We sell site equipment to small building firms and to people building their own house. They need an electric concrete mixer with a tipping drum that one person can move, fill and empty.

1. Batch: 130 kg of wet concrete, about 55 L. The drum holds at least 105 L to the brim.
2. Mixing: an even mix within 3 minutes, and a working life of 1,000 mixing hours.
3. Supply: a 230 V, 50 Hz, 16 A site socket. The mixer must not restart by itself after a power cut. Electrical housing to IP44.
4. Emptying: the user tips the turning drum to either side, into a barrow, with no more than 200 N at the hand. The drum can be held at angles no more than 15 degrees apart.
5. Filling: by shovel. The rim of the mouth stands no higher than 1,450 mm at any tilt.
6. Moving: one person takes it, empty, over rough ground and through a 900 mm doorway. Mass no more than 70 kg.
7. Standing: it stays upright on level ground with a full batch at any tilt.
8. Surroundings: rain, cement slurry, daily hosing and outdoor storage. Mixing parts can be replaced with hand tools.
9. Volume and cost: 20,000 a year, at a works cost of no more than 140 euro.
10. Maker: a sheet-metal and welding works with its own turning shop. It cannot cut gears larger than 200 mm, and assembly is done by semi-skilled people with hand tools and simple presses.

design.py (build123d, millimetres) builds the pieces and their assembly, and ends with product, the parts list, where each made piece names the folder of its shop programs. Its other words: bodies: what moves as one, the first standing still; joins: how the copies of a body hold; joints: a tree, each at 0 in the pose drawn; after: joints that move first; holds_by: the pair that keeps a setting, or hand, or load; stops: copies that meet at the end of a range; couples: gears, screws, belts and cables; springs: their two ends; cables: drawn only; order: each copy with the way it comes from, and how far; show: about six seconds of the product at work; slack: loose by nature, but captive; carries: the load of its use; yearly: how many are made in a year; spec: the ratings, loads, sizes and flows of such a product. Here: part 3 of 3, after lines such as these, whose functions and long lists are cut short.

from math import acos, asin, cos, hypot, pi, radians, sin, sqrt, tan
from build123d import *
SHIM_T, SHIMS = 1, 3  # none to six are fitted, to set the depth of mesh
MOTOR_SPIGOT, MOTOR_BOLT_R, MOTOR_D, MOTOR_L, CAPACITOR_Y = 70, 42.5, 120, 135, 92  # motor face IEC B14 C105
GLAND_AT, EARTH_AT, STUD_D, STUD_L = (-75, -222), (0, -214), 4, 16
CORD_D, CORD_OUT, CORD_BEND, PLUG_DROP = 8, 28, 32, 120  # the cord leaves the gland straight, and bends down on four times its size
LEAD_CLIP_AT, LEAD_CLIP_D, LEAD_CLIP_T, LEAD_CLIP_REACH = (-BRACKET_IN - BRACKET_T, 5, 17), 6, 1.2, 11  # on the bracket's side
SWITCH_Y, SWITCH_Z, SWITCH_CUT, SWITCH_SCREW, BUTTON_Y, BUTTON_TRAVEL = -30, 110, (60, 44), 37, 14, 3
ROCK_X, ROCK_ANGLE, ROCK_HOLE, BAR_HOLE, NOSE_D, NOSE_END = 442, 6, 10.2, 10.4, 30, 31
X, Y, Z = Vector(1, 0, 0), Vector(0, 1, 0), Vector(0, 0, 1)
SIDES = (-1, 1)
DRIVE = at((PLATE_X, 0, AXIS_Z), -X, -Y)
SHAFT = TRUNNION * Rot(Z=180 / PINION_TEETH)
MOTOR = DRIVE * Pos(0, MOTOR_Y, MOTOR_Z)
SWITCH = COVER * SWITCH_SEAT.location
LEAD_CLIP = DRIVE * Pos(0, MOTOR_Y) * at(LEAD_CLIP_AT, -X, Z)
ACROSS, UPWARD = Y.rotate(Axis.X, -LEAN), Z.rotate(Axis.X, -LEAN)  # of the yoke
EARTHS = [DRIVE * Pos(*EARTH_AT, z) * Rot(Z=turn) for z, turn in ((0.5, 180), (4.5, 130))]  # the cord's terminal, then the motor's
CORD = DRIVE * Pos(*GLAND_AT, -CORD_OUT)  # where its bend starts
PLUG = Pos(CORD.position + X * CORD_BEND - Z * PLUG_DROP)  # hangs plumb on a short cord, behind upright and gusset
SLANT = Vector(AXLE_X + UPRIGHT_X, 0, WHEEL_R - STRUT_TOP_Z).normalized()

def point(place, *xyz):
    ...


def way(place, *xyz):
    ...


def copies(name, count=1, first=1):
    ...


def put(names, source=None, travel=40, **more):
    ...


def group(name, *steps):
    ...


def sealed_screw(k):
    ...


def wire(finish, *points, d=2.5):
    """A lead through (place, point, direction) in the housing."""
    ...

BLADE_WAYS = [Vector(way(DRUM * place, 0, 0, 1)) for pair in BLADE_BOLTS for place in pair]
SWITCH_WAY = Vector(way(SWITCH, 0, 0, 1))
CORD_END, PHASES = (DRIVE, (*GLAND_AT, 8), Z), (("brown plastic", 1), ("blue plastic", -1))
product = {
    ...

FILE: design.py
    "cables": [
        {"d": CORD_D, "finish": "black rubber", "through": [["plug", point(PLUG, 0, 0, 53), Z], ["frame", point(CORD, 0, -CORD_BEND, -CORD_BEND), Z],
                                                            ["frame", point(CORD, 0, 0), -X], ["frame", point(DRIVE, *GLAND_AT, 8), -X]]},
        # Live and neutral from cord to switch, clipped to the bracket's side, away from the belt
        *[wire(colour, CORD_END, (DRIVE, (-69, -200, 28 - 1.3 * s), Y), (LEAD_CLIP, (LEAD_CLIP_REACH - 1.3 * s, 0, LEAD_CLIP_D / 2 + LEAD_CLIP_T), Y),
               (DRIVE, (-74, -115 + 3 * s, 65), (0, 0.5, 1)), (DRIVE, (-52 + 3 * s, -70 + 10 * s, 116), Y), (SWITCH, (18 * s, -10, -46), Z)) for colour, s in PHASES],
        # Live and neutral from switch to motor; the switch's coil is fed back through the motor's protector, so that a trip drops the switch
        *[wire(colour, (SWITCH, (18 * s, 10, -46), -Z), (DRIVE, (-52 + 4 * s, -75, 101 + 3 * s), -Y), (MOTOR, (-68, 25, 56 + 6 * s), -Y)) for colour, s in (*PHASES, ("white plastic", 0))],
        # The capacitor's leads, then the earth: cord to stud, stud to motor
        *[wire("black plastic", (MOTOR, (8 * s, CAPACITOR_Y, 82), (0, -1, 0.3)), (MOTOR, (-40, 58, 84 + 2 * s), (-1, -0.7, 0)), (MOTOR, (-68, 25, 78 + 2 * s), -Y)) for s in SIDES],
        wire("green plastic", CORD_END, (DRIVE, (-55, -214, 22), X), (EARTHS[0], (18.3, 0, 2.45), -X)),
        wire("green plastic", (EARTHS[1], (18.3, 0, 2.45), X), (DRIVE, (-45, -207, 30), (-1, 0, 1)), (DRIVE, (-68, -205, 70), Z), (MOTOR, (-68, -25, 50), Y)),
    ],
    "order": [
        put("Cross tube"), put("Upright", -X), put("Upright-2", X), put(copies("Upright sleeve", 4), -Y, 60), put("Socket sleeve", -X, 50), put("Socket sleeve-2", X, 50), put(copies("Gusset", 2), Z, 130),

        group("wheel support", put("Socket"), put("Strut", -Y), put("Strut-2", Y), put("Axle", SLANT),
              put("Split pin, Split pin-3", Z, 60), put("Axle washer", -Y, 80), put("Axle washer-3", Y, 80),
              group("near wheel", put("Wheel centre"), put("Tyre", Y, 60)), put("@near wheel", -Y, 80),
              group("far wheel", put("Wheel centre-2"), put("Tyre-2", Y, 60)), put("@far wheel", Y, 80),
              put("Axle washer-2", -Y), put("Axle washer-4", Y), put("Split pin-2, Split pin-4", Z, 60)),
        put("@wheel support", -X, 60),
        group("leg", put("Leg"), put("Foot", -Z), put("Socket-2", X, 60), put("Handle", X), put("Grip", -Y, 120), put("Grip-2", Y, 120)),
        put("@leg", X, 60), put(copies("Frame bolt", 4), -Y, 80), put(copies("Frame nut", 4), Y),
        put("Socket bolt", -X, 60), put("Socket nut", X), put("Socket bolt-2", X, 60), put("Socket nut-2", -X),
        group("yoke", put("Yoke"), put("Spindle boss", -UPWARD, 80), put("Drive trunnion", -X), put("Tilt trunnion", X), put("Pinion guard", X),
              # The pinion is pinned on the bench; then the bearings are pressed on by their inner rings, with the shaft's pinion end on an anvil
              group("shaft", put("Pinion shaft"), put("Pinion", X), put("Pinion pin", way(SHAFT, 0, 1, 0), 70)), put("@shaft", X, 180),
              put("Shaft bearing inner, Shaft bearing outer", -X, 120), put("Shaft sleeve", -X, 100), put("Shaft bearing inner-2, Shaft bearing outer-2", -X, 70), put("Bearing circlip", -X, 60),
              group("drive pivot", put("Pivot bush"), put("Pivot post", -Z), put("Post sleeve", -Y, 60), put("Pivot flange", Z, 60), put("Grease nipple", Z)),
              put("@drive pivot", -X, 90), put("Trunnion circlip", -X, 50),
              group("tilt pivot", put("Pivot bush-2"), put("Pivot post-2", -Z), put("Post sleeve-2", -Y, 60), put("Pivot flange-2", Z, 60), put("Grease nipple-2", Z)),
              put("@tilt pivot", X, 160), put("Trunnion circlip-2", X, 120)),
        put("@yoke", Z, 400), put(copies("Pivot bolt", 2), -Y, 80), put(copies("Pivot nut", 2), Y),
        put("Locking disc", X, 120), put(copies("Flange bolt", 2, 3), X, 60), put(copies("Flange nut", 2, 3), -X, 20),
        group("handwheel", put("Crossbar"), put("Lug", -X, 50), put("Handwheel rim", -X, 60)),
        put("Lock spring", UPWARD), put("Spring seat", UPWARD), put("@handwheel", X, 80),
        put("Head washer", -ACROSS), put("Cross bolt", -ACROSS, 70), put("Cross washer", ACROSS), put("Cross nut", ACROSS),
        put("Jam nut", UPWARD, 20), put("Preload bolt", UPWARD, 70),
        group("back plate", put("Back plate"), put("Earth stud", X), put("Cable gland", X), put("Gland nut", -X), put("Mains plug", -Z),
              put("Earth washer", -X), put("Earth terminal", -X), put("Earth nut", -X), put("Earth terminal-2", -X), put("Earth nut-2", -X)),
        put("@back plate", -X, 70), put(copies("Flange bolt", 2) + copies("Strap bolt", 2), -X, 70), put(copies("Flange nut", 2), X, 20), put("Strap", X, 25), put(copies("Strap nut", 2), X, 20),
        put("Pulley spacer", -X, 60), put("Pulley key", way(SHAFT, 1, 0, 0), 10), put("Large pulley", -X), put("Pulley washer", -X), put("Pulley bolt", -X),
        group("motor", put("Motor, Motor shaft"), put("Small pulley", X), put("Motor bracket", X, 60), put(copies("Motor bolt", 4), X, 60),
              put("Capacitor", -X), put("Capacitor washer", X, 20), put("Capacitor nut", X, 20), put("Lead clip", Y), put("Clip screw", Y), put("Clip nut", -Y, 20)),
        put("@motor", path=[[0, 0, -10], [-80, 0, 0]]), put("Belt", in_place="wound"),  # looped over both pulleys, then tightened by sliding the bracket
        put(copies("Bracket bolt", 4), X, 30), put(copies("Bracket washer", 4), -X), put(copies("Bracket nut", 4), -X),
        group("cover", put("Cover"), put("Air guide", X, 220), put(copies("Guide screw", 2), X, 220)),
        put("Cover gasket", -X, 280), put("@cover", -X, 280), put(copies("Cover screw", 8), X, 25),
        put("Switch, Start button, Stop button", SWITCH_WAY, 60), put(copies("Switch screw", 2), SWITCH_WAY),  # the leads are plugged on through the opening first
        group("drum", put("Bowl"), put("Bearing cup", -UPWARD, 110), put("Hub dish", -UPWARD),
              group("spindle", put("Spindle"), put("Drum bearing inner, Drum bearing outer", UPWARD, 90), put("Drum spacer", UPWARD, 70), put("Cup spacer", UPWARD, 70),
                    put("Drum bearing inner-2, Drum bearing outer-2", UPWARD), put("Spindle circlip", UPWARD)),
              put("@spindle", -UPWARD, 110), put("Cup circlip", -UPWARD, 100),  # pressed in by the outer rings; the bowl lies mouth down, with an anvil under the cup
              *[step for k in (0, 1) for step in (*sealed_screw(k), put(f"Blade-{k + 1}", -BLADE_WAYS[k]), put(f"Blade nut-{k + 1}", path=[BLADE_WAYS[k] * -150, UPWARD * 500]))],
              put("Ring gear", -UPWARD, 420), put("Drum gasket", UPWARD, 300), put(copies("Stop washer", 6), UPWARD), put("Shell", UPWARD, 300), put(copies("Joint screw", 6), UPWARD),
              *[step for k in (2, 3) for step in (*sealed_screw(k), put(f"Blade nut-{k + 1}", path=[BLADE_WAYS[k] * -16, BLADE_WAYS[k - 2] * -120, UPWARD * 500]))]),
        *[put(shim, UPWARD) for shim in copies("Shim", SHIMS)], put("@drum", UPWARD, 450), put("Spindle washer", -UPWARD, 20), put("Spindle bolt", -UPWARD),
    ],
    "show": [
        {"move": {"start": BUTTON_TRAVEL}, "seconds": 0.3},
        {"move": {"start": 0, "motor": 14400, "unlock": ROCK_ANGLE}, "seconds": 0.9, "steady": True},
        {"move": {"motor": 32400, "tilt": 60}, "seconds": 1.1, "steady": True},
        {"move": {"motor": 39600, "unlock": 0}, "seconds": 0.4, "steady": True},
        {"move": {"motor": 64800}, "seconds": 1.5, "steady": True},
        {"move": {"motor": 72000, "unlock": ROCK_ANGLE}, "seconds": 0.4, "steady": True},
        {"move": {"motor": 93600, "tilt": 130}, "seconds": 1.3, "steady": True},
        {"move": {"motor": 100800, "unlock": 0, "stop": BUTTON_TRAVEL}, "seconds": 0.4, "steady": True},
        {"move": {"stop": 0}, "seconds": 0.2},
    ],
    "carries": [{"on": ["Bowl-1"], "newtons": 1500}],
    # The drum is open and holds only the head of its batch; the motor's housing is vented
    "spec": {"volts": 230, "watts": 550, "ip": 44, "loads": [{"joint": "motor", "newton_metres": 1.9}, {"joint": "tilt", "newtons": 200}, {"in": "Bowl-1", "bar": 0.1}]},
}
